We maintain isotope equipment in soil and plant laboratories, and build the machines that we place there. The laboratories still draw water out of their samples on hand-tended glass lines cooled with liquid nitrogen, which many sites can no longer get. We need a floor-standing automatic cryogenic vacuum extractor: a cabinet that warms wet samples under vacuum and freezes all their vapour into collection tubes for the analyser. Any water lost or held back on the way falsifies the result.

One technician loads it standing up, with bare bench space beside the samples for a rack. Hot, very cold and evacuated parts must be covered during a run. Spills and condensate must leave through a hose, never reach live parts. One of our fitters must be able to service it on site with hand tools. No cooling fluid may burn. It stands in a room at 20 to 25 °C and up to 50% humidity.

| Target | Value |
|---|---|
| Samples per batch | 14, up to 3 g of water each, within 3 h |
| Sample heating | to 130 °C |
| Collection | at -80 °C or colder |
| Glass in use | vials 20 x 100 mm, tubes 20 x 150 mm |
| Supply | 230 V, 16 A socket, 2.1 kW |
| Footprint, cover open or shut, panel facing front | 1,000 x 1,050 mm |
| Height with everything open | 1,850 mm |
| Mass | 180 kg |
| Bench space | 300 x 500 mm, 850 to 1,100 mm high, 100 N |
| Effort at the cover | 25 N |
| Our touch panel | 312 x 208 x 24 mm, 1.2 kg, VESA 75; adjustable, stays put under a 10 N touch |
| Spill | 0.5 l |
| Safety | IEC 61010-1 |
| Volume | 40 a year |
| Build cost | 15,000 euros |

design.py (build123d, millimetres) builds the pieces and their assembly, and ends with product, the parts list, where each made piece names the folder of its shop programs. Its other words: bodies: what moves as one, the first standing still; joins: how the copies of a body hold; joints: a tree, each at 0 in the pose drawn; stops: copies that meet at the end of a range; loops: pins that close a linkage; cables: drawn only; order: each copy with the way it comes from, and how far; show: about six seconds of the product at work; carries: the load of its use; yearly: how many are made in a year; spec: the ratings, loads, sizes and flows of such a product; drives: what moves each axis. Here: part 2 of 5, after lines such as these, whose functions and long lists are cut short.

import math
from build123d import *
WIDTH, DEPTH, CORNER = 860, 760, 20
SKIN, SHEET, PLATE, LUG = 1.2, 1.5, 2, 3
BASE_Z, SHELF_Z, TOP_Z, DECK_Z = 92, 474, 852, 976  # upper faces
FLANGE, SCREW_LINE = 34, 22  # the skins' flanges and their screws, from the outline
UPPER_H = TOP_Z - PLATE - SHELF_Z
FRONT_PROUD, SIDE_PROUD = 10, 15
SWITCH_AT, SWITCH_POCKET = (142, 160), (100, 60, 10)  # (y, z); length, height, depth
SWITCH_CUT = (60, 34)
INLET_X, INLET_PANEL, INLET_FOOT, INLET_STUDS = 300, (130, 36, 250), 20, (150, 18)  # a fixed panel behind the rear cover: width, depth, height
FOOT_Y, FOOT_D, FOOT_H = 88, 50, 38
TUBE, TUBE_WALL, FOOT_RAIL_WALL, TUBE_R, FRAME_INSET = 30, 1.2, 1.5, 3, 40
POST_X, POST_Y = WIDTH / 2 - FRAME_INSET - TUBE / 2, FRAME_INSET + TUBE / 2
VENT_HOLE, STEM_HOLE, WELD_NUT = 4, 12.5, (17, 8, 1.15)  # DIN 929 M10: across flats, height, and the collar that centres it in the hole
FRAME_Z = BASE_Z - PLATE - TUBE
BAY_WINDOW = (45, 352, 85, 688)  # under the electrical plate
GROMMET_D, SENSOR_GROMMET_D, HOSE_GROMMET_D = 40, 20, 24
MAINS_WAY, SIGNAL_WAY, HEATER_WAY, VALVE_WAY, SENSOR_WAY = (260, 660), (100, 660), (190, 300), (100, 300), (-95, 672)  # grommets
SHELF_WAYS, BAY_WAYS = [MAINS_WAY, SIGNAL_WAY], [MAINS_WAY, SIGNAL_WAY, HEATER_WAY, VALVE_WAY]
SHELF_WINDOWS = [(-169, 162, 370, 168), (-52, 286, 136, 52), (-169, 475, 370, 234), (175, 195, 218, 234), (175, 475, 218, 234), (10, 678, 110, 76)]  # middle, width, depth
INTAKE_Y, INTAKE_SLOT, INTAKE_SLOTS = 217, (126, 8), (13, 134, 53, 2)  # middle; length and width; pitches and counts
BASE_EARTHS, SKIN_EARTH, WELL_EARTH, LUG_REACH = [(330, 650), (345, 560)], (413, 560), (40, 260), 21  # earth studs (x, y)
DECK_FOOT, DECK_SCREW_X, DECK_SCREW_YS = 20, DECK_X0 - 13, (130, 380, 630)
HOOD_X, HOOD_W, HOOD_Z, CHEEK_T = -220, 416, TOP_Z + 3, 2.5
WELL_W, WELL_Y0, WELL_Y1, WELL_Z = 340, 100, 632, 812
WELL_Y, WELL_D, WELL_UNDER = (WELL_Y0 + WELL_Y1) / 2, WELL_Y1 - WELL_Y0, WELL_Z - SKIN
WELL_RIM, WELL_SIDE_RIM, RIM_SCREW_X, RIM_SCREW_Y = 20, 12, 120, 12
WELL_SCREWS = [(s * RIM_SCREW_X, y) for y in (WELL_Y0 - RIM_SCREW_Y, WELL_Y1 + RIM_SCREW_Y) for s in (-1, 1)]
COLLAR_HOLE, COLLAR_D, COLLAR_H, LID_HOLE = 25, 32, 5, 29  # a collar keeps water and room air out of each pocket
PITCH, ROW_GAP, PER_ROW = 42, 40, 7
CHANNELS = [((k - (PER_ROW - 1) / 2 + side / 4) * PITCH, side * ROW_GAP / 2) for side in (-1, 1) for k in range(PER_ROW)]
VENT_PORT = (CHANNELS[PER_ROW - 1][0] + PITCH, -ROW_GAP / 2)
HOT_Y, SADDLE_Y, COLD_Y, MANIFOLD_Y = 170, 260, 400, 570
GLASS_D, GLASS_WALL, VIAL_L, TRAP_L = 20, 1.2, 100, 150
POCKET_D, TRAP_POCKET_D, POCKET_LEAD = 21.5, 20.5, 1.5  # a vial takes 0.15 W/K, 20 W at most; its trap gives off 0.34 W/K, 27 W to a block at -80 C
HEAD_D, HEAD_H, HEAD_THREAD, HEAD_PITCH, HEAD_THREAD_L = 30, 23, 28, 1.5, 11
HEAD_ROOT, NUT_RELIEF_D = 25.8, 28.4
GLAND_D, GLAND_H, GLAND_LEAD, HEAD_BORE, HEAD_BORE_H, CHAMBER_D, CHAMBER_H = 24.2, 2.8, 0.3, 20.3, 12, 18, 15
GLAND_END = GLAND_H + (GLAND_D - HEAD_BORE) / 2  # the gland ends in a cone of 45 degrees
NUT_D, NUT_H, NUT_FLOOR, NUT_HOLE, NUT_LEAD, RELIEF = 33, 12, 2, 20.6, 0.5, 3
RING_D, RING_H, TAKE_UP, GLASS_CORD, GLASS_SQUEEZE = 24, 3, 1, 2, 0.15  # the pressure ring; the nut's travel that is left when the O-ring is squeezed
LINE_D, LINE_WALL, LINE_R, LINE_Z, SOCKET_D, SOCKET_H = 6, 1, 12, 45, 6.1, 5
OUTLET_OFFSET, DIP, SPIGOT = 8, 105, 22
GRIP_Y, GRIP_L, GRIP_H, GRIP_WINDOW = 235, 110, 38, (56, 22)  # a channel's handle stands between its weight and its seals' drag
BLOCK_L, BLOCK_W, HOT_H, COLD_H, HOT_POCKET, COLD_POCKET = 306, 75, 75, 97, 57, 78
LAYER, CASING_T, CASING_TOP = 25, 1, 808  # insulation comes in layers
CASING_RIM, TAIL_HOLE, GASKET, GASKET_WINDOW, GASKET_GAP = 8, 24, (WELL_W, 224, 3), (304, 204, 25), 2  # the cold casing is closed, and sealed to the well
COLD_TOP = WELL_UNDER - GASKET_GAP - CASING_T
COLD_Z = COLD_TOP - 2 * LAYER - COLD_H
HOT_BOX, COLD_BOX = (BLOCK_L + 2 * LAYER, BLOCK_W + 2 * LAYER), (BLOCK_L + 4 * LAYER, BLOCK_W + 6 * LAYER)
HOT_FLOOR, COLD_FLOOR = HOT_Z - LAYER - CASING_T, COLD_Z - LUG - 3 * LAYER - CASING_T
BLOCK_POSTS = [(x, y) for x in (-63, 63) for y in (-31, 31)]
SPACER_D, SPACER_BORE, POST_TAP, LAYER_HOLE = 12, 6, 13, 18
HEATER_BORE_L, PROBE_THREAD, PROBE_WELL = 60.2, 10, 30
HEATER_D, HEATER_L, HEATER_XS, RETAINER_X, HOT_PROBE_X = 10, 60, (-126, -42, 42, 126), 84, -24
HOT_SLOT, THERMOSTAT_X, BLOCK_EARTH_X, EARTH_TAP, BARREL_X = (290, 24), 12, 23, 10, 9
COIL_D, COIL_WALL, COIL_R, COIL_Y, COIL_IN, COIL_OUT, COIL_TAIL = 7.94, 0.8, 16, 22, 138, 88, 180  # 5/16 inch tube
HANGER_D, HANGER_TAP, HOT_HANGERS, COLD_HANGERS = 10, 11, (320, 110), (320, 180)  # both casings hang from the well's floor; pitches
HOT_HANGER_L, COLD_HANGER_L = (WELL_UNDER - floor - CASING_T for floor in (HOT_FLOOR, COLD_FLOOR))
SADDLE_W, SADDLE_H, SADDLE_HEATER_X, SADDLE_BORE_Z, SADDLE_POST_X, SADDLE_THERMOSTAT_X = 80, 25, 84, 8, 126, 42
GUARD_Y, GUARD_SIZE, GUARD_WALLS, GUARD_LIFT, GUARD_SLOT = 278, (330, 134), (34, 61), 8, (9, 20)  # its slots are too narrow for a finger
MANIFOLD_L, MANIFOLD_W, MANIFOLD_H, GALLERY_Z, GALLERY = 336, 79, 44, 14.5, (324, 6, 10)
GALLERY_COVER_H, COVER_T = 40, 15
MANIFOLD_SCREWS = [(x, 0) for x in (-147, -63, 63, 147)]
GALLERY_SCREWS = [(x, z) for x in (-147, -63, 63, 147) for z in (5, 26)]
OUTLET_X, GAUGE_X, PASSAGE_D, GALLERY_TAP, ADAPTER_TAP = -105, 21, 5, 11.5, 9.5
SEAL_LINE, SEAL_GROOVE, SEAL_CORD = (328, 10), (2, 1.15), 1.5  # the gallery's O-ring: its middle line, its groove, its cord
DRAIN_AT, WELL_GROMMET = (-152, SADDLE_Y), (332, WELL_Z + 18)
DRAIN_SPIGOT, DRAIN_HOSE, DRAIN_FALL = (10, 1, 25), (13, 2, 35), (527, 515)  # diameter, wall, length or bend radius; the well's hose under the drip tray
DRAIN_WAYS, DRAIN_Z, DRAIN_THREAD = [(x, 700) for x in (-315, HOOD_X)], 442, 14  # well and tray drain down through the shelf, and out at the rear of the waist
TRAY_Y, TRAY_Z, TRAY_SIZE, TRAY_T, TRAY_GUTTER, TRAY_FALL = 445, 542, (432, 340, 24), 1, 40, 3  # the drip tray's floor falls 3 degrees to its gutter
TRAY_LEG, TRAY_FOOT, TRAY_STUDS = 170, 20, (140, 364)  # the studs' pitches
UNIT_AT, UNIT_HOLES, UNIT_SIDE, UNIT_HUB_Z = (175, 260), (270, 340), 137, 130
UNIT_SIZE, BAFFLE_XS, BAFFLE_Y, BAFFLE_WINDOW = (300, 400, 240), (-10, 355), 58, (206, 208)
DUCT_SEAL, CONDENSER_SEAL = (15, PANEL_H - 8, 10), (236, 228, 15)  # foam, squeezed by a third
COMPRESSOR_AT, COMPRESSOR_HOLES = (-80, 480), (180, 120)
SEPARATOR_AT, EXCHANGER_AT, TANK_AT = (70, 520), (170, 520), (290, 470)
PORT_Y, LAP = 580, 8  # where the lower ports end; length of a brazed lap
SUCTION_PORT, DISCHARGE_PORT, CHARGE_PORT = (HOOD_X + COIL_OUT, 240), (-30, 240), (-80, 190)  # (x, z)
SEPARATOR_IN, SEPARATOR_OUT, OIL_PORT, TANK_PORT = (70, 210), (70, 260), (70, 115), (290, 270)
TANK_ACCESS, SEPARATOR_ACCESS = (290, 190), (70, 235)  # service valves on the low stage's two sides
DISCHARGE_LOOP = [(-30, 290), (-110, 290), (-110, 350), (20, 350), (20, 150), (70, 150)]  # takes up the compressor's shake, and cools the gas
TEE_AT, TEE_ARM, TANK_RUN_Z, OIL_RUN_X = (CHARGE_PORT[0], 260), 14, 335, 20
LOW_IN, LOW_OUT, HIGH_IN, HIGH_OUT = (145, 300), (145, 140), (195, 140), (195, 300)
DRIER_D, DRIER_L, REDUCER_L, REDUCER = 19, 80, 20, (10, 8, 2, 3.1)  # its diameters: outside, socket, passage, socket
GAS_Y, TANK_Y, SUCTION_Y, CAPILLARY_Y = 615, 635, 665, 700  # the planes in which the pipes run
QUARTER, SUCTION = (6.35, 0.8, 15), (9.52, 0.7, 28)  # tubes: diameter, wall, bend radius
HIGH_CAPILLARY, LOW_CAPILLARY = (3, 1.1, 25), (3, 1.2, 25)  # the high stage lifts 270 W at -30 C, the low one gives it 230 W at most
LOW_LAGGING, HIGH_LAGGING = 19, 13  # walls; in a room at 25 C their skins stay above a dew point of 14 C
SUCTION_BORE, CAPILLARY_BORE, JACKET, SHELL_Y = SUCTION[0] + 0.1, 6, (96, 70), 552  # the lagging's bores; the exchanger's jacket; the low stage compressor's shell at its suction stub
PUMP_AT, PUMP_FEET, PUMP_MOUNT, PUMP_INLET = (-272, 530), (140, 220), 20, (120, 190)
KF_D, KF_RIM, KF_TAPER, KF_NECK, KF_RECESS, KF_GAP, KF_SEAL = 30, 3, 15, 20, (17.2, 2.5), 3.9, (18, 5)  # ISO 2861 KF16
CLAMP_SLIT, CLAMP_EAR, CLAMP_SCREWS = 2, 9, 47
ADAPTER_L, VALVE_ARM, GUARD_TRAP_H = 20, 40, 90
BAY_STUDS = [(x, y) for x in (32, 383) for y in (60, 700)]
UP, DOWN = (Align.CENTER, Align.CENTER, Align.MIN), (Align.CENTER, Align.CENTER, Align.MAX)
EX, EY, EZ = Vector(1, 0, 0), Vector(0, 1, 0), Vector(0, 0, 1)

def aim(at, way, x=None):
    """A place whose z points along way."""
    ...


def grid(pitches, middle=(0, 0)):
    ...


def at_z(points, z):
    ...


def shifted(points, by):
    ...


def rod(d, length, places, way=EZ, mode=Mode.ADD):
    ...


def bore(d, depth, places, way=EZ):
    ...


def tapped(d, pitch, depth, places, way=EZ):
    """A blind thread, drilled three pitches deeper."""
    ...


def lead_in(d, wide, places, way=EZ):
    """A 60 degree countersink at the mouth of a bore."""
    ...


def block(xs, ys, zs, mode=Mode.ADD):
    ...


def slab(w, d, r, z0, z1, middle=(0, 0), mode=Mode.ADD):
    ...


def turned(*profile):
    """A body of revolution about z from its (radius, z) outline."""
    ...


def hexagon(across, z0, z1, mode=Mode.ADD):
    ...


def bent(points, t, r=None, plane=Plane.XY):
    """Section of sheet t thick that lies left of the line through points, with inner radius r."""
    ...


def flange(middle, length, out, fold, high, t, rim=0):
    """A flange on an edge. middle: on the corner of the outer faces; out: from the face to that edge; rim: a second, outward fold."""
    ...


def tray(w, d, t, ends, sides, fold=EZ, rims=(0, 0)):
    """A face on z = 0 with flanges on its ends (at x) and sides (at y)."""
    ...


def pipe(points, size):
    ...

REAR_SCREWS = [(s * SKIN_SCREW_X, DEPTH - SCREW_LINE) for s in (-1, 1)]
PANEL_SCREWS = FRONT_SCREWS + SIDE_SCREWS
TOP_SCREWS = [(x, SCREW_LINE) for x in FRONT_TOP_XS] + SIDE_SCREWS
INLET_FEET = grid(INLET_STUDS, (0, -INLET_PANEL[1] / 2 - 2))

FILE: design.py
def make_switch_housing():
    with BuildPart() as housing:
        slab(SWITCH_POCKET[0] - 10, SWITCH_POCKET[1] - 10, 3, 0, 2.5)
        Box(SWITCH_CUT[0] - 0.2, SWITCH_CUT[1] - 0.2, 22, align=DOWN)
        for s in (-1, 1):  # snap barbs
            block((s * (SWITCH_CUT[0] / 2 - 1), s * (SWITCH_CUT[0] / 2 + 0.5)), (-8, 8), (-SKIN - 2, -SKIN))
        block((-19, 19), (-12, 12), (-3, 2.5), Mode.SUBTRACT)
    return housing.part


def make_switch_rocker():
    with BuildPart() as rocker:
        with BuildSketch(Plane.XZ):
            Polygon((-18.8, -3), (18.8, -3), (18.8, 7), (0, 4), (-18.8, 3.5), align=None)
        extrude(amount=11.8, both=True)
    return rocker.part


# ---------------------------------------------------------------- frame

POSTS = grid((2 * POST_X, DEPTH - 2 * POST_Y), (0, DEPTH / 2))
LONG_RAIL, SHORT_RAIL, FRAME_POST = 2 * POST_X - TUBE, DEPTH - 2 * POST_Y - TUBE, TOP_Z - PLATE - FRAME_Z
HOT, COLD = (HOOD_X, HOT_Y), (HOOD_X, COLD_Y)
HANGERS = [grid(HOT_HANGERS, HOT), grid(COLD_HANGERS, COLD)]
DECK_SCREWS = [(DECK_SCREW_X, y) for y in DECK_SCREW_YS]
VESSELS = [SEPARATOR_AT, EXCHANGER_AT, TANK_AT]
INLET_STUD_ATS, TRAY_STUD_ATS = shifted(INLET_FEET, (INLET_X, DEPTH)), grid(TRAY_STUDS, (HOOD_X, TRAY_Y))


def frame_tube(length, wall=TUBE_WALL):
    slab(TUBE, TUBE, TUBE_R, -length / 2, length / 2)
    slab(TUBE - 2 * wall, TUBE - 2 * wall, TUBE_R - wall, -length / 2, length / 2, mode=Mode.SUBTRACT)


def vent_hole():
    bore(VENT_HOLE, TUBE_WALL, [(0, -TUBE / 2, 0)], EY)


def make_frame_post():
    with BuildPart() as post:
        frame_tube(FRAME_POST)
    return post.part


def make_long_rail():
    with BuildPart() as rail:
        frame_tube(LONG_RAIL)
        vent_hole()
    return rail.part


def make_short_rail():
    with BuildPart() as rail:
        frame_tube(SHORT_RAIL)
        vent_hole()
    return rail.part


def make_foot_rail():
    with BuildPart() as rail:
        frame_tube(SHORT_RAIL, FOOT_RAIL_WALL)
        bore(STEM_HOLE, FOOT_RAIL_WALL, [(0, -TUBE / 2, s * (DEPTH / 2 - FOOT_Y)) for s in (-1, 1)], EY)
    return rail.part


def floor_plate(posts):
    slab(WIDTH, DEPTH, CORNER, -PLATE, 0, (0, DEPTH / 2))
    for place in posts:
        slab(TUBE + 0.6, TUBE + 0.6, TUBE_R, -PLATE, 0, place, Mode.SUBTRACT)


def through(d, points):
    bore(d, LUG, at_z(points, 0), -EZ)


def window(x, y, w, d):
    slab(w, d, 15, -PLATE, 0, (x, y), Mode.SUBTRACT)


def make_base_plate():
    with BuildPart() as plate:
        floor_plate(POSTS)
        through(5.5, PANEL_SCREWS)
        through(6.4, REAR_SCREWS)
        through(6.6, grid(PUMP_FEET, PUMP_AT) + grid(COMPRESSOR_HOLES, COMPRESSOR_AT))
        through(9, VESSELS)
        through(5, BASE_EARTHS)
        through(4, INLET_STUD_ATS)
        with BuildSketch(Plane((0, INTAKE_Y, 0))):  # the lower bay's air inlet, too narrow for a finger
            with GridLocations(*INTAKE_SLOTS):
                SlotOverall(*INTAKE_SLOT, rotation=90)
        extrude(amount=-PLATE, mode=Mode.SUBTRACT)
    return plate.part


def make_shelf():
    with BuildPart() as shelf:
        floor_plate(POSTS)
        through(6.6, PANEL_SCREWS)
        through(6.4, REAR_SCREWS)
        through(9, grid(UNIT_HOLES, UNIT_AT))
        through(GROMMET_D, SHELF_WAYS)
        through(HOSE_GROMMET_D, DRAIN_WAYS)
        through(4, TRAY_STUD_ATS)
        for opening in SHELF_WINDOWS:
            window(*opening)
        for x, w in ((PUMP_AT[0], 34), (HOOD_X + COIL_OUT, 50), (UNIT_AT[0] + UNIT_SIDE, 38)):  # hose and pipes come in from the rear
            slab(w, 250, 6, -PLATE, 0, (x, DEPTH), Mode.SUBTRACT)
        for x, wall, merged in ((HOOD_X + COIL_IN, LOW_LAGGING, 40), (HIGH_IN[0], HIGH_LAGGING, 0)):  # a capillary's lagging lies against the end of its slot
            across = CAPILLARY_BORE + 2 * wall
            slab(across + merged, across + 2 * (DEPTH - CAPILLARY_Y), 15, -PLATE, 0, (x - merged / 2, DEPTH), Mode.SUBTRACT)
    return shelf.part


def make_top_plate():
    x0, x1, y0, y1 = BAY_WINDOW
    with BuildPart() as plate:
        floor_plate([])
        through(5.5, TOP_SCREWS)
        through(5.4, shifted(WELL_SCREWS, (HOOD_X, 0)) + DECK_SCREWS)
        through(4, BAY_STUDS)
        through(SENSOR_GROMMET_D, [SENSOR_WAY])
        slab(WELL_W + 6, WELL_D + 6, 2, -PLATE, 0, (HOOD_X, WELL_Y), Mode.SUBTRACT)
        slab(x1 - x0, y1 - y0, 8, -PLATE, 0, ((x0 + x1) / 2, (y0 + y1) / 2), Mode.SUBTRACT)
    return plate.part


def make_air_baffle():
    (x0, x1), front, high = BAFFLE_XS, SKIN - FRONT_PROUD + 0.7 * DUCT_SEAL[2], UPPER_H - 7
    with BuildPart() as baffle:  # a duct from the front panel's slots to the condenser
        extrude(bent([(x1, front), (x1, BAFFLE_Y), (x0, BAFFLE_Y), (x0, front)], SKIN), amount=high, dir=EZ)
        block(BAFFLE_XS, (FRAME_INSET - 1, BAFFLE_Y), (UPPER_H - TUBE, high), Mode.SUBTRACT)  # the top rail
        block(BAFFLE_XS, (front, FLANGE + 4), (0, 15), Mode.SUBTRACT)  # the panel's flange, as it lifts off its pegs
        with BuildSketch(Plane((UNIT_AT[0], BAFFLE_Y, UNIT_HUB_Z), x_dir=EX, z_dir=-EY)):
            RectangleRounded(*BAFFLE_WINDOW, 5)
        extrude(amount=SKIN, mode=Mode.SUBTRACT)
    return baffle.part


def make_duct_seal():
    with BuildPart() as seal:
        slab(*DUCT_SEAL[:2], 1, 0, DUCT_SEAL[2])
    return seal.part


def make_condenser_seal():
    w, h, t = CONDENSER_SEAL
    with BuildPart() as seal:
        slab(w, h, 5, 0, t, (0, 4))
        slab(*BAFFLE_WINDOW, 5, 0, t, mode=Mode.SUBTRACT)
    return seal.part


# ---------------------------------------------------------------- well and channels

SADDLE_POSTS = [(s * SADDLE_POST_X, 0) for s in (-1, 1)]
PORTS = [*CHANNELS, VENT_PORT]
SPAN, REACH, HEAD_Z = COLD_Y - HOT_Y, MANIFOLD_Y - HOT_Y, NUT_FLOOR + TAKE_UP
HEAD_TOP, LIFT = HEAD_Z + HEAD_H, TRAP_L - HEAD_Z - HEAD_BORE_H  # so far a channel rises until its trap is out of the collar
TRANSFER_PATH = [(0, 0, HEAD_TOP - SOCKET_H), (0, 0, LINE_Z), (0, SPAN, LINE_Z), (0, SPAN, -DIP)]
SUCTION_PATH = [(0, SPAN + OUTLET_OFFSET, HEAD_TOP - SOCKET_H), (0, SPAN + OUTLET_OFFSET, LINE_Z), (0, REACH, LINE_Z), (0, REACH, -SPIGOT)]
LINE = (LINE_D, LINE_WALL, LINE_R)
WELL_H = TOP_Z - WELL_UNDER
SOCKET_HEAD, SOCKET_THREAD, SOCKET_NECK, SOCKET_L = (19, 5), (12, 1.7, 6.7), 10.4, 9.5  # M12 x 1: diameter, start and end under the head
SOCKET_MOUTH, SOCKET_BORE, SOCKET_LAND, SOCKET_SEAL = 11, 7, (6.4, 2), (LINE_D, 2)  # a short land lets the spigot lean 3 degrees
SOCKET_CAVITY = ((12, 7), (11, 8.5), (9.2, 11.2), (7, 17))  # thread, core, O-ring's gland and spigot's room: diameters and depths
FLOOR_SEAL = (13, 1.5)  # the O-ring under a socket's head keeps a spill in the well; its groove is as wide and deep as the gallery's
CAVITY, NOSE_LEAD, SEAT_D = ((16, 1.15), (12, 10), (11, 18), (8, 24)), 0.6, 3  # a valve's O-ring seat, M12 x 1 thread, waist and nose
MOUTH_SEAL, NOSE_SEAL, NOSE_GROOVE = (12, 1.5), (5.5, 1.5), (5.6, 2, 21.3)  # its two O-rings; the groove's diameter, width and height


def make_well():
    w, rim = WELL_W / 2, WELL_W / 2 + WELL_SIDE_RIM
    holes = ((COLLAR_HOLE, CHANNELS, HOT_Y), (COLLAR_HOLE, CHANNELS, COLD_Y), (SOCKET_THREAD[0] + 0.5, PORTS, MANIFOLD_Y), (4.5, MANIFOLD_SCREWS, MANIFOLD_Y), (5.5, SADDLE_POSTS, SADDLE_Y), (DRAIN_SPIGOT[0] + 0.2, [DRAIN_AT], 0),
             (6, grid(HOT_HANGERS), HOT_Y), (6, grid(COLD_HANGERS), COLD_Y), (5, [WELL_EARTH], 0))  # the hangers' play sets each block under its collars
    with BuildPart() as well:  # floor and sides; the floor's screws go in with sealant, which is not drawn
        extrude(bent([(-rim, WELL_H), (-w, WELL_H), (-w, 0), (w, 0), (w, WELL_H), (rim, WELL_H)], SKIN, plane=Plane.XZ), amount=WELL_D / 2 - SKIN, both=True)
        for d, points, y in holes:
            bore(d, SKIN, at_z(shifted(points, (0, y - WELL_Y)), 0))
        bore(18, SKIN, [(w, WELL_GROMMET[0] - WELL_Y, WELL_GROMMET[1] - WELL_UNDER)], -EX)
    return well.part


def make_well_end():
    with BuildPart() as end:
        extrude(bent([(SKIN, 0), (SKIN, WELL_H + SKIN), (-WELL_RIM, WELL_H + SKIN)], SKIN, plane=Plane.YZ), amount=WELL_W / 2, both=True)
        bore(4.5, SKIN, [(s * RIM_SCREW_X, -RIM_SCREW_Y, WELL_H) for s in (-1, 1)])
    return end.part


def make_collar():
    r, waist, way, lip, under = COLLAR_D / 2, COLLAR_HOLE / 2, POCKET_D / 2, GLASS_D / 2 - 0.1, LID_HOLE / 2 - 0.5
    with BuildPart() as collar:  # its lip wipes the glass
        turned((way, -SKIN - 2), (under, -SKIN - 2), (under, -SKIN), (waist, -SKIN), (waist, 0), (r, 0), (r, COLLAR_H), (waist, COLLAR_H), (lip, COLLAR_H - 2), (lip, COLLAR_H - 2.5), (way, COLLAR_H - 2.5))
    return collar.part


def head(hole):
    """The O-ring lies free in the gland until the nut, on M28 x 1.5, drives the pressure ring in and wedges it between cone and glass."""
    m, root, collar = HEAD_THREAD / 2, HEAD_ROOT / 2, HEAD_THREAD_L + RELIEF
    turned((GLAND_D / 2, GLAND_LEAD), (GLAND_D / 2 + GLAND_LEAD, 0), (m - 1, 0), (m, 1), (m, HEAD_THREAD_L), (root, HEAD_THREAD_L), (root, collar), (HEAD_D / 2, collar), (HEAD_D / 2, HEAD_H - 0.5), (HEAD_D / 2 - 0.5, HEAD_H),
           (hole / 2, HEAD_H), (hole / 2, CHAMBER_H), (CHAMBER_D / 2, CHAMBER_H), (CHAMBER_D / 2, HEAD_BORE_H), (HEAD_BORE / 2, HEAD_BORE_H), (HEAD_BORE / 2, GLAND_END), (GLAND_D / 2, GLAND_H))


def make_vial_head():
    with BuildPart() as cap:
        head(LINE_D - 2 * LINE_WALL)
        bore(SOCKET_D, SOCKET_H, [(0, 0, HEAD_H)], -EZ)
    return cap.part


def make_trap_head():
    with BuildPart() as cap:
        head(SOCKET_D)
        bore(SOCKET_D, SOCKET_H, [(0, OUTLET_OFFSET, HEAD_H)], -EZ)
        bore(LINE_D - 2 * LINE_WALL, HEAD_H - CHAMBER_H + 1, [(0, OUTLET_OFFSET, HEAD_H)], -EZ)
    return cap.part


def make_head_nut():
    m, r = HEAD_THREAD / 2, NUT_D / 2
    with BuildPart() as nut:
        turned((NUT_HOLE / 2, NUT_LEAD), (NUT_HOLE / 2 + NUT_LEAD, 0), (r - 0.5, 0), (r, 0.5), (r, NUT_H - 0.5), (r - 0.5, NUT_H), (m, NUT_H), (m, NUT_FLOOR + RELIEF), (NUT_RELIEF_D / 2, NUT_FLOOR + RELIEF), (NUT_RELIEF_D / 2, NUT_FLOOR), (NUT_HOLE / 2, NUT_FLOOR))
    return nut.part


def make_pressure_ring():
    with BuildPart() as follower:
        Cylinder(RING_D / 2, RING_H, align=UP)
        bore(NUT_HOLE, RING_H, [(0, 0, 0)])
    return follower.part


def make_transfer_line():
    with BuildPart() as line:
        pipe(TRANSFER_PATH, LINE)
    return line.part


def make_suction_line():
    with BuildPart() as line:
        pipe(SUCTION_PATH, LINE)
        chamfer([end.outer_wire().edge() for end in line.faces().filter_by(GeomType.PLANE)], 0.5)  # leads it into the O-ring
    return line.part


def make_channel_handle():
    with BuildPart() as handle:  # stands on both lines, over the trap head
        with BuildSketch() as outline:
            Trapezoid(GRIP_L, GRIP_H, 65, align=(Align.CENTER, Align.MIN))
            fillet(outline.vertices().group_by(Axis.Y)[-1], 14)
            with Locations((0, GRIP_H / 2)):
                SlotOverall(*GRIP_WINDOW, mode=Mode.SUBTRACT)
        extrude(amount=SHEET / 2, both=True)
    return handle.part


def glass(length, foot):
    with BuildPart() as tube:
        Cylinder(GLASS_D / 2, length, align=DOWN)
        fillet(tube.edges().group_by(Axis.Z)[0], foot)
        offset(amount=-GLASS_WALL, openings=tube.faces().sort_by(Axis.Z)[-1])
    return tube.part


def make_vial():
    return glass(VIAL_L, 3)


def make_trap_tube():
    return glass(TRAP_L, 8)


def pocket_block(high, d, deep):
    Box(BLOCK_L, BLOCK_W, high, align=UP)
    bore(d, deep, at_z(CHANNELS, high), -EZ)
    lead_in(d, POCKET_LEAD, at_z(CHANNELS, high), -EZ)
    tapped(5, 0.8, POST_TAP, at_z(BLOCK_POSTS, 0))


def probe_well(at, way=EZ):
    bore(6, PROBE_THREAD, [at], way)
    bore(5, PROBE_WELL, [at], way)


def make_hot_block():
    with BuildPart() as hot:
        pocket_block(HOT_H, POCKET_D, HOT_POCKET)
        bore(HEATER_D, HEATER_BORE_L, [(x, 0, 0) for x in HEATER_XS])
        tapped(4, 0.7, 8, [(s * RETAINER_X, 0, 0) for s in (-1, 1)])
        tapped(3, 0.5, 7, [(s * THERMOSTAT_X, 0, 0) for s in (-1, 1)])
        tapped(5, 0.8, EARTH_TAP, [(BLOCK_EARTH_X, 0, 0)])
        probe_well((HOT_PROBE_X, 0, 0))
    return hot.part


def make_heater_retainer():
    with BuildPart() as strip:
        slab(HEATER_XS[1] - HEATER_XS[0] + 18, 18, 3, 0, SHEET)
        bore(7.6, SHEET, [(x - RETAINER_X, 0, 0) for x in HEATER_XS[2:]])
        bore(4.5, SHEET, [(0, 0, 0)])
    return strip.part


COIL_PATH = [(x, y, COIL_D / 2) for x, y in ((COIL_IN, COIL_TAIL), (COIL_IN, -COIL_Y), (-COIL_IN, -COIL_Y), (-COIL_IN, COIL_Y), (COIL_OUT, COIL_Y), (COIL_OUT, COIL_TAIL))]
GROOVE_W = 8


def make_cold_block():
    with BuildPart() as cold:  # the evaporator is bedded in its round groove with heat-conducting epoxy
        pocket_block(COLD_H, TRAP_POCKET_D, COLD_POCKET)
        with BuildLine() as path:
            FilletPolyline(*[(x, y, 0) for x, y, _ in COIL_PATH], radius=COIL_R)
        with BuildSketch(Plane(path.line @ 0, x_dir=EX, z_dir=-EY)):
            SlotOverall(COIL_D + GROOVE_W, GROOVE_W, rotation=90)
        sweep(path=path.line, mode=Mode.SUBTRACT)
        probe_well((0, 0, 0))
    return cold.part


def make_evaporator():
    with BuildPart() as coil:
        pipe(COIL_PATH, (COIL_D, COIL_WALL, COIL_R))
    return coil.part


def make_coil_clamp():
    with BuildPart() as plate:
        slab(BLOCK_L, BLOCK_W, 2, 0, LUG)
        bore(5.5, LUG, at_z(BLOCK_POSTS, 0))
        bore(LAYER_HOLE, LUG, [(0, 0, 0)])
    return plate.part


def layer(box):
    slab(box[0] - 1, box[1] - 1, 3, 0, LAYER)
    if box == COLD_BOX:
        bore(LAYER_HOLE, LAYER, at_z(grid(COLD_HANGERS), 0))
    else:
        for x, y in grid(HOT_HANGERS):
            slab(HANGER_D + 2, 2 * LAYER, HANGER_D / 2, 0, LAYER, (x, y + math.copysign(LAYER - HANGER_D / 2 - 1, y)), Mode.SUBTRACT)


def ring(box):
    layer(box)
    Box(BLOCK_L + 1, BLOCK_W + 1, LAYER, align=UP, mode=Mode.SUBTRACT)


def hot_openings(t, post_d):
    slab(*HOT_SLOT, 4, 0, t, mode=Mode.SUBTRACT)
    bore(post_d, t, at_z(BLOCK_POSTS, 0))


def cold_openings(t, post_d):
    bore(LAYER_HOLE, t, [(0, 0, 0)])
    bore(post_d, t, at_z(BLOCK_POSTS, 0))


def make_hot_floor():
    with BuildPart() as felt:
        layer(HOT_BOX)
        hot_openings(LAYER, LAYER_HOLE)
    return felt.part


def make_hot_ring():
    with BuildPart() as felt:
        ring(HOT_BOX)
    return felt.part


def make_hot_lid():
    with BuildPart() as felt:
        layer(HOT_BOX)
        bore(LID_HOLE, LAYER, at_z(CHANNELS, 0))
    return felt.part


def make_cold_floor():
    with BuildPart() as foam:
        layer(COLD_BOX)
        cold_openings(LAYER, LAYER_HOLE)
    return foam.part


def make_cold_ring():
    with BuildPart() as foam:
        ring(COLD_BOX)
    return foam.part


def make_cold_pipe_ring():
    with BuildPart() as foam:
        ring(COLD_BOX)
        block((COIL_OUT - 4, COIL_IN + 4), (0, COLD_BOX[1]), (0, LAYER), Mode.SUBTRACT)
    return foam.part


def make_cold_plug():
    with BuildPart() as foam:  # between the evaporator's two ends, which are then sealed in with mastic
        block((COIL_OUT + 4, COIL_IN - 4), (BLOCK_W / 2 + 0.5, COLD_BOX[1] / 2 - 0.5), (0, LAYER))
    return foam.part


def make_cold_lid():
    with BuildPart() as foam:
        layer(COLD_BOX)
        bore(LID_HOLE, LAYER, at_z(CHANNELS, 0))
    return foam.part


def make_hot_casing():
    with BuildPart() as case:
        tray(HOT_BOX[0] + 2 * CASING_T, HOT_BOX[1] + 2 * CASING_T, CASING_T, CASING_TOP - HOT_FLOOR, CASING_TOP - HOT_FLOOR)
        bore(5.5, CASING_T, at_z(grid(HOT_HANGERS), 0))
        hot_openings(CASING_T, 5.5)
    return case.part


CASING_W, CASING_D, CASING_H = COLD_BOX[0] + 2 * CASING_T, COLD_BOX[1] + 2 * CASING_T, COLD_TOP - COLD_FLOOR
HANGER_HOLE = HANGER_D + 0.5


def make_cold_casing():
    w, rim, high, t = CASING_W / 2, CASING_W / 2 + CASING_RIM, CASING_H - CASING_T, CASING_T
    with BuildPart() as case:  # floor and sides of the vapour barrier; the floor's screws go in with sealant, which is not drawn
        extrude(bent([(-rim, high), (-w, high), (-w, 0), (w, 0), (w, high), (rim, high)], t, plane=Plane.XZ), amount=COLD_BOX[1] / 2, both=True)
        bore(5.5, t, at_z(grid(COLD_HANGERS), 0))
        cold_openings(t, 5.5)
    return case.part


def casing_wall():
    """Closes the cold casing, with its rim toward +y."""
    extrude(bent([(CASING_T + CASING_RIM, CASING_H), (0, CASING_H), (0, 0)], CASING_T, plane=Plane.YZ), amount=CASING_W / 2, both=True)


def make_cold_casing_front():
    with BuildPart() as front:
        casing_wall()
    return front.part


def make_cold_casing_back():
    with BuildPart() as back:  # the evaporator's ends pass it without touching; their lagging is glued over the holes
        casing_wall()
        bore(TAIL_HOLE, CASING_T, [(x, 0, COLD_Z + COIL_D / 2 - COLD_FLOOR) for x in (COIL_IN, COIL_OUT)], EY)
    return back.part


def make_cold_casing_lid():
    with BuildPart() as lid:  # bonded onto the rims with sealant
        slab(CASING_W + 2 * CASING_RIM, CASING_D + 2 * CASING_RIM, 3, 0, CASING_T)
        bore(LID_HOLE, CASING_T, at_z(CHANNELS, 0))
        bore(HANGER_HOLE, CASING_T, at_z(grid(COLD_HANGERS), 0))
    return lid.part


def make_cold_gasket():
    with BuildPart() as gasket:  # runs round collars and hangers; the well's floor squeezes it by a third
        slab(*GASKET[:2], 5, 0, GASKET[2])
        slab(*GASKET_WINDOW, 0, GASKET[2], mode=Mode.SUBTRACT)
        bore(HANGER_D, GASKET[2], at_z(grid(COLD_HANGERS), 0))
    return gasket.part


TRAY_RISE = (TRAY_SIZE[0] - TRAY_GUTTER) / 2 * math.tan(math.radians(TRAY_FALL))


def make_drip_tray():
    (w, d, h), gutter = TRAY_SIZE, TRAY_GUTTER / 2
    with BuildPart() as pan:  # lies under the whole cold casing and the evaporator's joints
        extrude(bent([(-w / 2, h), (-w / 2, TRAY_RISE), (-gutter, 0), (gutter, 0), (w / 2, TRAY_RISE), (w / 2, h)], TRAY_T, plane=Plane.XZ), amount=d / 2, both=True)
    return pan.part


def tray_end():
    """Closes the tray, and stands on the shelf with its foot toward +y."""
    (w, d, h), t, leg, drop, skirt = TRAY_SIZE, TRAY_T, TRAY_LEG / 2, SHELF_Z - TRAY_Z, 3
    half = [(leg, drop + 2 * t), (leg, -skirt), (w / 2, TRAY_RISE - skirt), (w / 2, h)]
    with BuildSketch(Plane.XZ) as outline:
        Polygon(*half, *[(-x, z) for x, z in half[::-1]], align=None)
    extrude(outline.sketch, amount=t, dir=EY)
    flange((0, 0, drop), TRAY_LEG, -EZ, EY, TRAY_FOOT, t)
    bore(4.5, t, [(s * TRAY_STUDS[0] / 2, (TRAY_STUDS[1] - d) / 2, drop) for s in (-1, 1)])


def make_tray_front():
    with BuildPart() as front:
        tray_end()
    return front.part


def make_tray_back():
    with BuildPart() as back:  # its spigot's bore is level with the gutter
        tray_end()
        bore(DRAIN_SPIGOT[0] + 0.2, TRAY_T, [(0, 0, DRAIN_SPIGOT[0] / 2)], EY)
    return back.part


def hanger(length):
    with BuildPart() as bar:
        Cylinder(HANGER_D / 2, length, align=UP)
        tapped(5, 0.8, HANGER_TAP, [(0, 0, 0)])
        tapped(5, 0.8, HANGER_TAP, [(0, 0, length)], -EZ)
    return bar.part


def make_hot_hanger():
    return hanger(HOT_HANGER_L)


def make_cold_hanger():
    return hanger(COLD_HANGER_L)


SADDLE_GROOVE = (LINE_D + 0.4, LINE_Z - LINE_D / 2 - LAYER)  # width, floor
SADDLE_GRUBS = [(s * SADDLE_HEATER_X, SADDLE_W / 2 - 6) for s in (-1, 1)]


def make_saddle():
    with BuildPart() as saddle:  # warms the transfer lines
        Box(BLOCK_L, SADDLE_W, SADDLE_H, align=UP)
        with Locations([(x, 0, SADDLE_GROOVE[1]) for x, _ in CHANNELS]):
            Box(SADDLE_GROOVE[0], SADDLE_W, SADDLE_H, align=UP, mode=Mode.SUBTRACT)
        bore(5, SADDLE_H, at_z(SADDLE_POSTS, 0))
        bore(HEATER_D, HEATER_BORE_L, [(x, SADDLE_W / 2, SADDLE_BORE_Z) for x, _ in SADDLE_GRUBS], -EY)
        bore(4, SADDLE_H - SADDLE_BORE_Z, at_z(SADDLE_GRUBS, SADDLE_H), -EZ)
        probe_well((0, SADDLE_W / 2, SADDLE_BORE_Z), -EY)
        tapped(3, 0.5, 7, [(SADDLE_THERMOSTAT_X + s * THERMOSTAT_X, SADDLE_W / 2, SADDLE_BORE_Z) for s in (-1, 1)], -EY)
    return saddle.part


def line_slots():
    with Locations([(x, 0, 0) for x, _ in CHANNELS]):
        Box(GUARD_SLOT[0], GUARD_SIZE[1], GUARD_SLOT[1], align=DOWN, mode=Mode.SUBTRACT)


def make_saddle_guard():
    (w, d), (skirt, wall), t = GUARD_SIZE, GUARD_WALLS, SHEET
    with BuildPart() as guard:  # covers the hot saddle and its leads
        block((2 * t - w / 2, w / 2 - 2 * t), (2 * t - d / 2, d / 2), (0, -t))
        flange((0, -d / 2, 0), w - 4 * t, -EY, -EZ, wall, t)
        for s in (-1, 1):
            flange((s * w / 2, t, 0), d - 2 * t, EX * s, -EZ, skirt, t)
        line_slots()
        bore(5.5, t, at_z(shifted(SADDLE_POSTS, (0, SADDLE_Y - GUARD_Y)), 0), -EZ)
    return guard.part


def make_guard_back():
    (w, d), t = GUARD_SIZE, SHEET
    with BuildPart() as back:  # a tack weld joins each tooth to a bar of the guard
        block((2 * t - w / 2, w / 2 - 2 * t), (d / 2 - t, d / 2), (-t, -GUARD_WALLS[1]))
        line_slots()
    return back.part

def make_socket():
    (across, high), (thread, start, end), (land, long) = SOCKET_HEAD, SOCKET_THREAD, SOCKET_LAND
    m, neck, way, mouth = thread / 2, SOCKET_NECK / 2, SOCKET_BORE / 2, SOCKET_MOUTH / 2
    inner, outer, deep = (sum(FLOOR_SEAL) - SEAL_GROOVE[0]) / 2, (sum(FLOOR_SEAL) + SEAL_GROOVE[0]) / 2, SEAL_GROOVE[1]
    with BuildPart() as socket:  # knurled; a hand unscrews it in the well to change the two O-rings under it
        turned((land / 2, -SOCKET_L), (neck, -SOCKET_L), (neck, -end), (m, m - neck - end), (m, -start), (neck, -start), (neck, 0), (inner, 0), (inner, deep), (outer, deep), (outer, 0), (across / 2, 0), (across / 2, high),
               (mouth, high), (way, high - mouth + way), (way, long - SOCKET_L), (land / 2, long - SOCKET_L))
    return socket.part


def make_manifold():
    rear = MANIFOLD_W / 2
    with BuildPart() as manifold:
        Box(MANIFOLD_L, MANIFOLD_W, MANIFOLD_H, align=UP)
        for d, depth in (*SOCKET_CAVITY, (SEAT_D, MANIFOLD_H)):
            bore(d, depth, at_z(PORTS, MANIFOLD_H), -EZ)
        for d, depth in CAVITY:
            bore(d, depth, at_z(PORTS, 0))
        lead_in(CAVITY[3][0], NOSE_LEAD, at_z(PORTS, CAVITY[2][1]))
        tapped(4, 0.7, 8, at_z(MANIFOLD_SCREWS, MANIFOLD_H), -EZ)
        with BuildSketch(Plane((0, rear, GALLERY_Z), x_dir=EX, z_dir=-EY)):
            SlotOverall(*GALLERY[:2])
        extrude(amount=GALLERY[2], mode=Mode.SUBTRACT)
        for row in (-ROW_GAP / 2, ROW_GAP / 2):
            bore(PASSAGE_D, rear - row, [(x, rear, GALLERY_Z) for x, y in PORTS if y == row], -EY)
        tapped(4, 0.7, GALLERY_TAP, [(x, rear, z) for x, z in GALLERY_SCREWS], -EY)
    return manifold.part


def make_gallery_cover():
    ports, (wide, deep) = [(x, COVER_T, GALLERY_Z) for x in (OUTLET_X, GAUGE_X)], SEAL_GROOVE
    with BuildPart() as cover:  # screwed down metal on metal; its O-ring is squeezed by 23%
        block((-MANIFOLD_L / 2, MANIFOLD_L / 2), (0, COVER_T), (0, GALLERY_COVER_H))
        with BuildSketch(Plane((0, 0, GALLERY_Z), x_dir=EX, z_dir=EY)):
            SlotOverall(*(size + wide for size in SEAL_LINE))
            SlotOverall(*(size - wide for size in SEAL_LINE), mode=Mode.SUBTRACT)
        extrude(amount=deep, mode=Mode.SUBTRACT)
        bore(4.5, COVER_T, [(x, 0, z) for x, z in GALLERY_SCREWS], EY)
        tapped(14, 1, ADAPTER_TAP, ports, -EY)
        bore(GALLERY[1], COVER_T, ports, -EY)
    return cover.part


def make_gallery_seal():
    path = SlotOverall(*SEAL_LINE).wire()
    with BuildPart() as seal:  # as it lies in its groove
        with BuildSketch(Plane(path @ 0, z_dir=path % 0)) as cord:
            Circle(SEAL_CORD / 2)
        sweep(cord.sketch, path=path)
    return seal.part


def make_cartridge_valve():
    _, (thread, deep), (_, waist), (seat, floor) = CAVITY
    (groove, wide, middle), nose, tip = NOSE_GROOVE, seat / 2 - 0.05, floor - 0.5
    with BuildPart() as valve:  # drawn open
        turned((0, -38), (12, -38), (13, -37), (13, -5), (thread / 2, -5), (thread / 2, deep - 1.5), (3.5, deep - 1.5), (3.5, waist), (nose, waist), (nose, middle - wide / 2), (groove / 2, middle - wide / 2),
               (groove / 2, middle + wide / 2), (nose, middle + wide / 2), (nose, tip), (1.25, tip), (1.25, GALLERY_Z - 1.5), (0, GALLERY_Z - 1.5))
        hexagon(19, -5, 0)
        bore(2.5, 8, [(0, -4, GALLERY_Z)], EY)
        rod(8, 6, [(0, 0, -38)], -EZ)
    return valve.part


def make_vent_filter():
    with BuildPart() as vent:
        turned((2, -SPIGOT), (LINE_D / 2, -SPIGOT), (LINE_D / 2, 0), (6, 0), (6, 4), (5, 4), (3.5, 18), (0, 18), (0, 15), (2, 15))
    return vent.part


def make_drain_spigot():
    d, wall, length = DRAIN_SPIGOT
    with BuildPart() as spigot:  # welded in flush with the floor
        Cylinder(d / 2, length, align=DOWN)
        Cylinder(d / 2 - wall, length, align=DOWN, mode=Mode.SUBTRACT)
    return spigot.part


def make_drain_fitting():
    m = DRAIN_THREAD / 2
    with BuildPart() as outlet:  # takes the user's hose to a bottle or a floor drain
        turned((0, -28), (4.3, -28), (5, -24), (5, -12), (m, -12), (m, 0), (5, 0), (5, 20), (4.3, 24), (0, 24))
        hexagon(19, 0, 5)
        bore(7, 52, [(0, 0, -28)])
    return outlet.part


TRAY_OUTLET = (HOOD_X, TRAY_Y + TRAY_SIZE[1] / 2, TRAY_Z + DRAIN_SPIGOT[0] / 2)


def drain_hose(start, way, z):
    with BuildPart() as hose:  # never rises on its way
        pipe([*start, (*way, z), (*way, DRAIN_Z), (way[0], DEPTH - 13, DRAIN_Z)], DRAIN_HOSE)
    return hose.part


def make_drain_hose():
    x, y = HOOD_X + DRAIN_AT[0], DRAIN_AT[1]
    return drain_hose([(x, y, WELL_Z - 5), (x, y, DRAIN_FALL[0])], DRAIN_WAYS[0], DRAIN_FALL[1])


def make_tray_hose():
    x, y, z = TRAY_OUTLET
    return drain_hose([(x, y + 5, z)], DRAIN_WAYS[1], z)


def make_heater():
    with BuildPart() as heater:  # its lead end lies on z = 0
        turned((0, -6), (3.5, -6), (3.5, 0), (HEATER_D / 2 - 0.02, 0), (HEATER_D / 2 - 0.02, HEATER_L - 0.6), (HEATER_D / 2 - 0.6, HEATER_L), (0, HEATER_L))
    return heater.part


def make_probe():
    with BuildPart() as probe:
        turned((0, -16), (2.5, -16), (2.5, 0), (3, 0), (3, 8), (2.4, 8), (2.4, 28), (0, 28))
        hexagon(10, -6, 0)
    return probe.part


def make_thermostat():
    with BuildPart() as thermostat:
        slab(32, 8, 3.9, -0.8, 0)
        Cylinder(8, 12, align=DOWN)
        for s in (-1, 1):
            block((-3, 3), (s * 4, s * 4.8), (-20, -12))
            bore(3.4, 1, [(s * THERMOSTAT_X, 0, 0)], -EZ)
    return thermostat.part


def make_spacer(length):
    with BuildPart() as spacer:
        turned((SPACER_BORE / 2, 0), (SPACER_D / 2, 0), (SPACER_D / 2, length), (SPACER_BORE / 2, length))
    return spacer.part


# ---------------------------------------------------------------- vacuum line

MANIFOLD_Z = WELL_UNDER - MANIFOLD_H
GALLERY_FACE = MANIFOLD_Y + MANIFOLD_W / 2
KF_Y, KF_Z = GALLERY_FACE + COVER_T + ADAPTER_L, MANIFOLD_Z + GALLERY_Z
PUMP_Z = BASE_Z + PUMP_MOUNT
TRAP_AT = (PUMP_AT[0], PUMP_AT[1] + PUMP_INLET[0], PUMP_Z + PUMP_INLET[1] + KF_GAP)
HOSE_LOW = Vector(TRAP_AT) + EZ * (GUARD_TRAP_H + KF_GAP)
HOSE_HIGH = Vector(HOOD_X + OUTLET_X, KF_Y + KF_GAP + VALVE_ARM, KF_Z - VALVE_ARM - KF_GAP)


def kf_thickness(r):
    return KF_RIM + (KF_D / 2 - r) * math.tan(math.radians(KF_TAPER))


def kf_port(face, inward, length):
    """An ISO 2861 KF16 flange with its tapered back, its neck and the centring ring's recess."""
    rod(KF_D, KF_RIM, [face], inward)
    with Locations(aim(Vector(face) + inward * KF_RIM, inward)):
        Cone(KF_D / 2, KF_NECK / 2, kf_thickness(KF_NECK / 2) - KF_RIM, align=UP)
    rod(KF_NECK, length, [face], inward)
    bore(*KF_RECESS, [face], inward)


def make_kf_adapter():
    with BuildPart() as adapter:
        kf_port((0, 0, ADAPTER_L), -EZ, ADAPTER_L)
        hexagon(20, 0, 6)
        rod(14, 8, [(0, 0, 0)], -EZ)
        bore(9, ADAPTER_L + 8, [(0, 0, -8)])
    return adapter.part


def make_centring_ring():
    spigot, half = KF_RECESS[0] / 2 - 0.1, KF_GAP / 2
    with BuildPart() as carrier:  # the flanges close on its web, and squeeze the O-ring by 22%
        turned((8, -4), (spigot, -4), (spigot, -half), (9.6, -half), (KF_SEAL[0] / 2, -0.6), (KF_SEAL[0] / 2, 0.6), (9.6, half), (spigot, half), (spigot, 4), (8, 4))
    return carrier.part


def make_kf_clamp(hole):
    inner, groove, outer, wide, ear = KF_NECK / 2 + 1, KF_D / 2 + 1, KF_D / 2 + 5, 8.5, CLAMP_SCREWS / 2 + 4.5
    mouth, root = (KF_GAP / 2 + kf_thickness(r) for r in (inner, groove))
    with BuildPart() as half:  # two screws draw two halves up the flanges' tapers
        turned((inner, -wide), (outer, -wide), (outer, wide), (inner, wide), (inner, mouth), (groove, root), (groove, -root), (inner, -mouth))
        for s in (-1, 1):
            block((0, CLAMP_EAR), (s * (groove + 1), s * ear), (-5, 5))
        block((-outer, CLAMP_SLIT / 2), (-ear, ear), (-wide, wide), Mode.SUBTRACT)
        bore(hole, CLAMP_EAR, [(0, s * CLAMP_SCREWS / 2, 0) for s in (-1, 1)], EX)
    return half.part


def make_main_valve():
    with BuildPart() as valve:  # drawn open
        Box(34, 34, 34)
        kf_port((0, -VALVE_ARM, 0), EY, VALVE_ARM)
        kf_port((0, 0, -VALVE_ARM), EZ, VALVE_ARM)
        rod(38, 38, [(0, 17, 0)], EY)
        bore(16, VALVE_ARM + 10, [(0, -VALVE_ARM, 0)], EY)
        bore(15, VALVE_ARM, [(0, 0, -VALVE_ARM)])
    return valve.part


def make_gauge():
    with BuildPart() as gauge:
        kf_port((0, 0, 0), EZ, 20)
        slab(42, 42, 6, 20, 70)
        bore(12, 16, [(0, 0, 0)])
    return gauge.part


def make_vacuum_hose():
    rise = HOSE_HIGH - HOSE_LOW
    with BuildPart() as hose:
        kf_port((0, 0, 0), EZ, 14)
        kf_port(rise, -EZ, 14)
        bore(16, 14, [(0, 0, 0), rise - EZ * 14])
        pipe([(0, 0, 14), (0, 0, 130), rise - EZ * 70, rise - EZ * 14], (19.6, 0.6, 120))
    return hose.part


def make_guard_trap():
    with BuildPart() as trap:
        rod(72, GUARD_TRAP_H - 36, [(0, 0, 18)])
        fillet(trap.edges().filter_by(GeomType.CIRCLE), 8)
        kf_port((0, 0, 0), EZ, 20)
        kf_port((0, 0, GUARD_TRAP_H), -EZ, 20)
        bore(16, GUARD_TRAP_H, [(0, 0, 0)])
    return trap.part


PUMP_EXHAUST = (0, 45, 150)


def make_vacuum_pump():
    inlet = (0, *PUMP_INLET)
    with BuildPart() as pump:
        with Locations((0, 90, 78)):  # the oil box
            Box(112, 170, 144)
        fillet(pump.edges().filter_by(Axis.Y), 14)
        for z in range(36, 125, 14):
            block((-60, 60), (20, 165), (z, z + 4))
        slab(PUMP_FEET[0] + 22, PUMP_FEET[1] + 30, 8, 0, 6)
        block((-35, 35), (-120, 10), (6, 30))
        rod(96, 45, [(0, -38, 82)], EY)  # coupling housing, motor with its ribs, fan cowl
        rod(108, 125, [(0, -160, 82)], EY)
        with Locations([Location((0, -98, 82), (0, turn, 0)) for turn in range(0, 180, 20)]):
            Box(120, 110, 3)
        rod(122, 40, [(0, -195, 82)], EY)
        block((-32, 32), (-135, -60), (130, 172))  # terminal box
        rod(28, 4, [(0, 175, 70)], EY)  # sight glass
        kf_port(inlet, -EZ, 45)
        bore(16, 30, [inlet], -EZ)
        bore(20, 14, [PUMP_EXHAUST], -EZ)
        bore(6.6, 6, at_z(grid(PUMP_FEET), 0))
    return pump.part


def make_mist_filter():
    with BuildPart() as mist:
        turned((6, -10), (10, -10), (10, 0), (14, 0), (14, 8), (28, 14), (28, 78), (22, 84), (8, 84), (8, 92), (6, 92))
    return mist.part


def make_pump_mount():
    with BuildPart() as mount:
        turned((0, -12), (3, -12), (3, 0), (12.5, 0), (12.5, PUMP_MOUNT), (3, PUMP_MOUNT), (3, PUMP_MOUNT - 8), (0, PUMP_MOUNT - 8))
    return mount.part


# ---------------------------------------------------------------- cascade refrigeration

UNIT_REAR, COIL_END_Y, COIL_Z = UNIT_AT[1] + UNIT_SIZE[1] / 2, COLD_Y + COIL_TAIL, COLD_Z + COIL_D / 2
UNIT_LIQUID, UNIT_SUCTION = (UNIT_AT[0] - UNIT_SIDE, SHELF_Z + 80), (UNIT_AT[0] + UNIT_SIDE, SHELF_Z + 140)
COIL_INLET, COIL_OUTLET = (HOOD_X + COIL_IN, COIL_Z), (HOOD_X + COIL_OUT, COIL_Z)
UNIT_POT_Y, UNIT_SWITCH = 47, (-UNIT_SIDE, -60, 146)
UNIT_LIQUID_ACCESS, UNIT_SUCTION_ACCESS = (-UNIT_SIDE, 170, 100), (60, 150, 90)  # ends of the stubs for the high stage's service valves


def run(start, y0, plane, corners, end, y1):
    """A pipe that leaves a port to the rear, runs in one plane and comes forward to another."""
    return [(start[0], y0, start[1]), *[(x, plane, z) for x, z in (start, *corners, end)], (end[0], y1, end[1])]


SOCKET_Y, REDUCED = PORT_Y - LAP, REDUCER_L - 2 * LAP
TEE, TEE_SEAT = Vector(TEE_AT[0], TANK_Y, TEE_AT[1]), TEE_ARM - LAP
PIPES = {
    "discharge": (run(DISCHARGE_PORT, SOCKET_Y, GAS_Y, DISCHARGE_LOOP, SEPARATOR_IN, SOCKET_Y), QUARTER),
    "gas": (run(SEPARATOR_OUT, SOCKET_Y, GAS_Y, [], LOW_IN, SOCKET_Y), QUARTER),
    "process": ([(CHARGE_PORT[0], SOCKET_Y, CHARGE_PORT[1]), (CHARGE_PORT[0], TANK_Y, CHARGE_PORT[1]), tuple(TEE - EZ * TEE_SEAT)], QUARTER),
    "oil": ([tuple(TEE + EX * TEE_SEAT), *run((OIL_RUN_X, TEE_AT[1]), TANK_Y, TANK_Y, [(OIL_RUN_X, OIL_PORT[1])], OIL_PORT, SOCKET_Y)[1:]], QUARTER),
    "tank": ([tuple(TEE + EZ * TEE_SEAT), *run((TEE_AT[0], TANK_RUN_Z), TANK_Y, TANK_Y, [(TANK_PORT[0], TANK_RUN_Z)], TANK_PORT, SOCKET_Y)[1:]], QUARTER),
    "low suction": (run(COIL_OUTLET, COIL_END_Y - LAP, SUCTION_Y, [], SUCTION_PORT, SOCKET_Y), SUCTION),
    "high suction": (run(UNIT_SUCTION, UNIT_REAR - LAP, SUCTION_Y, [(UNIT_SUCTION[0], HIGH_OUT[1])], HIGH_OUT, SOCKET_Y), SUCTION),
    "low capillary": (run(LOW_OUT, SOCKET_Y + DRIER_L - LAP, CAPILLARY_Y, [(COIL_INLET[0], LOW_OUT[1])], COIL_INLET, COIL_END_Y + REDUCED), LOW_CAPILLARY),
    "high capillary": (run(UNIT_LIQUID, UNIT_REAR + REDUCED, CAPILLARY_Y, [(HIGH_IN[0], UNIT_LIQUID[1])], HIGH_IN, SOCKET_Y), HIGH_CAPILLARY),
}


def make_pipe(name):
    with BuildPart() as line:
        pipe(*PIPES[name])
    return line.part


CASING_REAR, JACKET_REAR, DRIER_END, REDUCER_END = COLD_Y + CASING_D / 2, EXCHANGER_AT[1] + JACKET[1] / 2, SOCKET_Y + DRIER_L, COIL_END_Y - LAP + REDUCER_L
UNIT_SUCTION_PATH = [(97, UNIT_POT_Y, 140), (UNIT_SIDE, UNIT_POT_Y, 140), (UNIT_SIDE, UNIT_SIZE[1] / 2, 140)]


def at_y(point, y):
    return (point[0], y, point[2])


def make_lagging(name, hole, wall, start, end):
    """Slit foam tube on a pipe, from y = start (or from the condensing unit's compressor) to y = end; slit and ends are glued vapour-tight."""
    points, (*_, radius) = PIPES[name]
    lead = [at_y(points[0], start)] if start else [tuple(Vector(*UNIT_AT, SHELF_Z) + at) for at in UNIT_SUCTION_PATH[:2]]
    with BuildPart() as lagging:
        pipe([*lead, *points[1:-1], at_y(points[-1], end)], (hole + 2 * wall, wall, radius))
    return lagging.part


def make_half_shell(hole, length):
    with BuildPart() as shell:  # two of them are glued together round a brazed fitting
        Cylinder(hole / 2 + LOW_LAGGING, length, align=UP)
        Cylinder(hole / 2, length, align=UP, mode=Mode.SUBTRACT)
        split(bisect_by=Plane.XZ, keep=Keep.BOTTOM)
    return shell.part


def make_reducer():
    r, wide, way, narrow = (d / 2 for d in REDUCER)
    with BuildPart() as reducer:
        turned((wide, 0), (r, 0), (r, REDUCER_L), (narrow, REDUCER_L), (narrow, REDUCER_L - LAP), (way, REDUCER_L - LAP), (way, LAP), (wide, LAP))
    return reducer.part


def stub(end, inward, length, size=None):
    """A socket for a tube of that size, or a 5/16 inch spigot for a suction line."""
    rod(size[0] + 2.5 if size else COIL_D, length, [end], inward)
    bore(size[0] + 0.1 if size else COIL_D - 1.5, LAP, [end], inward)


def port(at, owner, size=None):
    """A stub to the rear."""
    stub((at[0] - owner[0], PORT_Y - owner[1], at[1] - BASE_Z), -EY, PORT_Y - owner[1], size)


def make_tee():
    ways = (EZ, -EZ, EX)
    with BuildPart() as tee:  # the oil runs down into the compressor; the tank's pipe rises
        for way in ways:
            stub(way * TEE_ARM, -way, TEE_ARM, QUARTER)
        for way in ways:
            bore(QUARTER[0] - 2 * QUARTER[1], TEE_ARM, [(0, 0, 0)], way)
    return tee.part


def make_access_valve():
    r, tail = QUARTER[0] / 2, 26
    with BuildPart() as valve:  # 7/16-20 flare under its cap
        turned((r - QUARTER[1], 0), (r, 0), (r, tail), (5.5, tail), (5.5, tail + 10), (0, tail + 10), (0, tail), (r - QUARTER[1], tail))
        hexagon(12, tail, tail + 7)
        hexagon(14, tail + 10, tail + 22)
    return valve.part


def compressor_pot(y):
    with BuildPart() as pot:
        with BuildSketch(Plane((0, y, 36))):
            Ellipse(97, 75)
        extrude(amount=170)
        fillet(pot.edges().group_by(Axis.Z)[0] + pot.edges().group_by(Axis.Z)[-1], 27)
        with BuildSketch(Plane((0, y, 104))):  # the weld between the two shells
            Ellipse(100, 78)
        extrude(amount=5)
    return pot.part


def make_low_compressor():
    with BuildPart() as compressor:
        add(compressor_pot(0))
        slab(COMPRESSOR_HOLES[0] + 24, COMPRESSOR_HOLES[1] + 24, 12, 17, 20)
        block((-50, 50), (-35, 35), (20, 37))
        rod(22, 17, at_z(grid(COMPRESSOR_HOLES), 0))
        bore(6.6, 20, at_z(grid(COMPRESSOR_HOLES), 0))
        block((-31, 31), (-100, -60), (115, 170))  # terminal box
        port(SUCTION_PORT, COMPRESSOR_AT)
        port(DISCHARGE_PORT, COMPRESSOR_AT, QUARTER)
        port(CHARGE_PORT, COMPRESSOR_AT, QUARTER)
    return compressor.part


def vessel(d, high):
    turned((0, -14), (4, -14), (4, 0), (d / 4, 0), (d / 4, 5), (d / 2 - 5, 8), (d / 2, 16), (d / 2, high - 14), (d / 2 - 5, high - 5), (d / 4, high), (0, high))


SEPARATOR_H, EXCHANGER_H = 200, 245


def make_oil_separator():
    with BuildPart() as separator:  # its float valve lets the oil back to the compressor
        vessel(64, SEPARATOR_H)
        for at in (SEPARATOR_IN, SEPARATOR_OUT, OIL_PORT, SEPARATOR_ACCESS):
            port(at, SEPARATOR_AT, QUARTER)
        bore(10, 10, [(0, 0, SEPARATOR_H)], -EZ)
    return separator.part


def make_expansion_tank():
    with BuildPart() as tank:
        vessel(100, 240)
        port(TANK_PORT, TANK_AT, QUARTER)
        port(TANK_ACCESS, TANK_AT, QUARTER)
    return tank.part


def make_exchanger():
    with BuildPart() as exchanger:  # in its foam jacket
        slab(*JACKET, 14, 12, EXCHANGER_H)
        probe_well((0, 0, EXCHANGER_H), -EZ)
        slab(60, 50, 4, 0, 12)
        rod(8, 14, [(0, 0, 0)], -EZ)
        for at, size in ((LOW_IN, QUARTER), (LOW_OUT, QUARTER), (HIGH_IN, HIGH_CAPILLARY), (HIGH_OUT, None)):
            port(at, EXCHANGER_AT, size)
    return exchanger.part


def make_drier():
    with BuildPart() as drier:
        turned((2, 0), (QUARTER[0] / 2, 0), (QUARTER[0] / 2, 14), (DRIER_D / 2, 22), (DRIER_D / 2, DRIER_L - 20), (2.75, DRIER_L - 12), (2.75, DRIER_L), (1.55, DRIER_L), (1.55, DRIER_L - LAP), (1, DRIER_L - LAP), (1, 14), (2, 14))
    return drier.part


def make_pressure_switch():
    with BuildPart() as switch:
        turned((0, -8), (5, -8), (5, 8), (13, 10), (13, 34), (10, 38), (0, 38))
        hexagon(14, 0, 8)
    return switch.part


def make_unit_condenser():
    w, d, h = UNIT_SIZE
    front = -d / 2
    with BuildPart() as frame:
        block((30 - w / 2, w / 2 - 30), (front, -front), (18, 20))  # a folded tray on two feet
        for s in (-1, 1):
            block((s * (w / 2 - 32), s * (w / 2 - 30)), (front, -front), (0, 20))
            block((s * (w / 2 - 32), s * w / 2), (front, -front), (0, 2))
        bore(8.5, 2, at_z(grid(UNIT_HOLES), 0))
        block((40 - w / 2, w / 2 - 40), (front + 8, front + 88), (20, h))  # fins and fan shroud
        with Locations((0, front + 8, UNIT_HUB_Z)):
            with GridLocations(8, 1, 26, 1):
                Box(4, 10, h - 30, mode=Mode.SUBTRACT)
        rod(211, 28, [(0, front + 86, UNIT_HUB_Z)], EY)
        bore(208, 46, [(0, front + 68, UNIT_HUB_Z)], EY)
        with Locations([Location((0, front + 115.5, UNIT_HUB_Z), (0, turn, 0)) for turn in (45, -45)]):  # the motor's bracket
            Box(210, 3, 14)
        rod(76, 45, [(0, front + 114, UNIT_HUB_Z)], EY)
        rod(6, 28, [(0, front + 87, UNIT_HUB_Z)], EY)
    return frame.part


def impeller(hub, tip, blades, wide, lean, depth):
    with PolarLocations(0, blades):
        with Locations(Location(((hub + tip) / 2 - 1, 0, 0), (lean, 0, 0))):
            Box(tip - hub + 2, wide, 1.5)
    Cylinder(tip, 2 * depth, mode=Mode.INTERSECT)
    Cylinder(hub, depth)


def make_unit_fan():
    with BuildPart() as fan:
        impeller(24, 100, 5, 40, 32, 22)
        Cylinder(3.05, 22, mode=Mode.SUBTRACT)
    return fan.part


def make_unit_compressor():
    with BuildPart() as compressor:
        add(compressor_pot(UNIT_POT_Y))
        slab(185, 140, 10, 33.5, 36.5, (0, UNIT_POT_Y))
        rod(20, 14, at_z(grid((163, 118), (0, UNIT_POT_Y)), 20))
        block((-31, 31), (UNIT_POT_Y + 60, UNIT_POT_Y + 100), (115, 170))  # terminal box
        stub(UNIT_SUCTION_ACCESS, -EY, 55, QUARTER)
    return compressor.part


def make_unit_discharge():
    x, y, z = UNIT_SWITCH
    with BuildPart() as line:
        pipe([(-97, UNIT_POT_Y, 130), (x, UNIT_POT_Y, 130), (x, -140, 130), (-110, -140, 130)], (QUARTER[0], 0, 12))
        rod(14, 22, [UNIT_SWITCH], -EZ)
        bore(10, 10, [UNIT_SWITCH], -EZ)
    return line.part
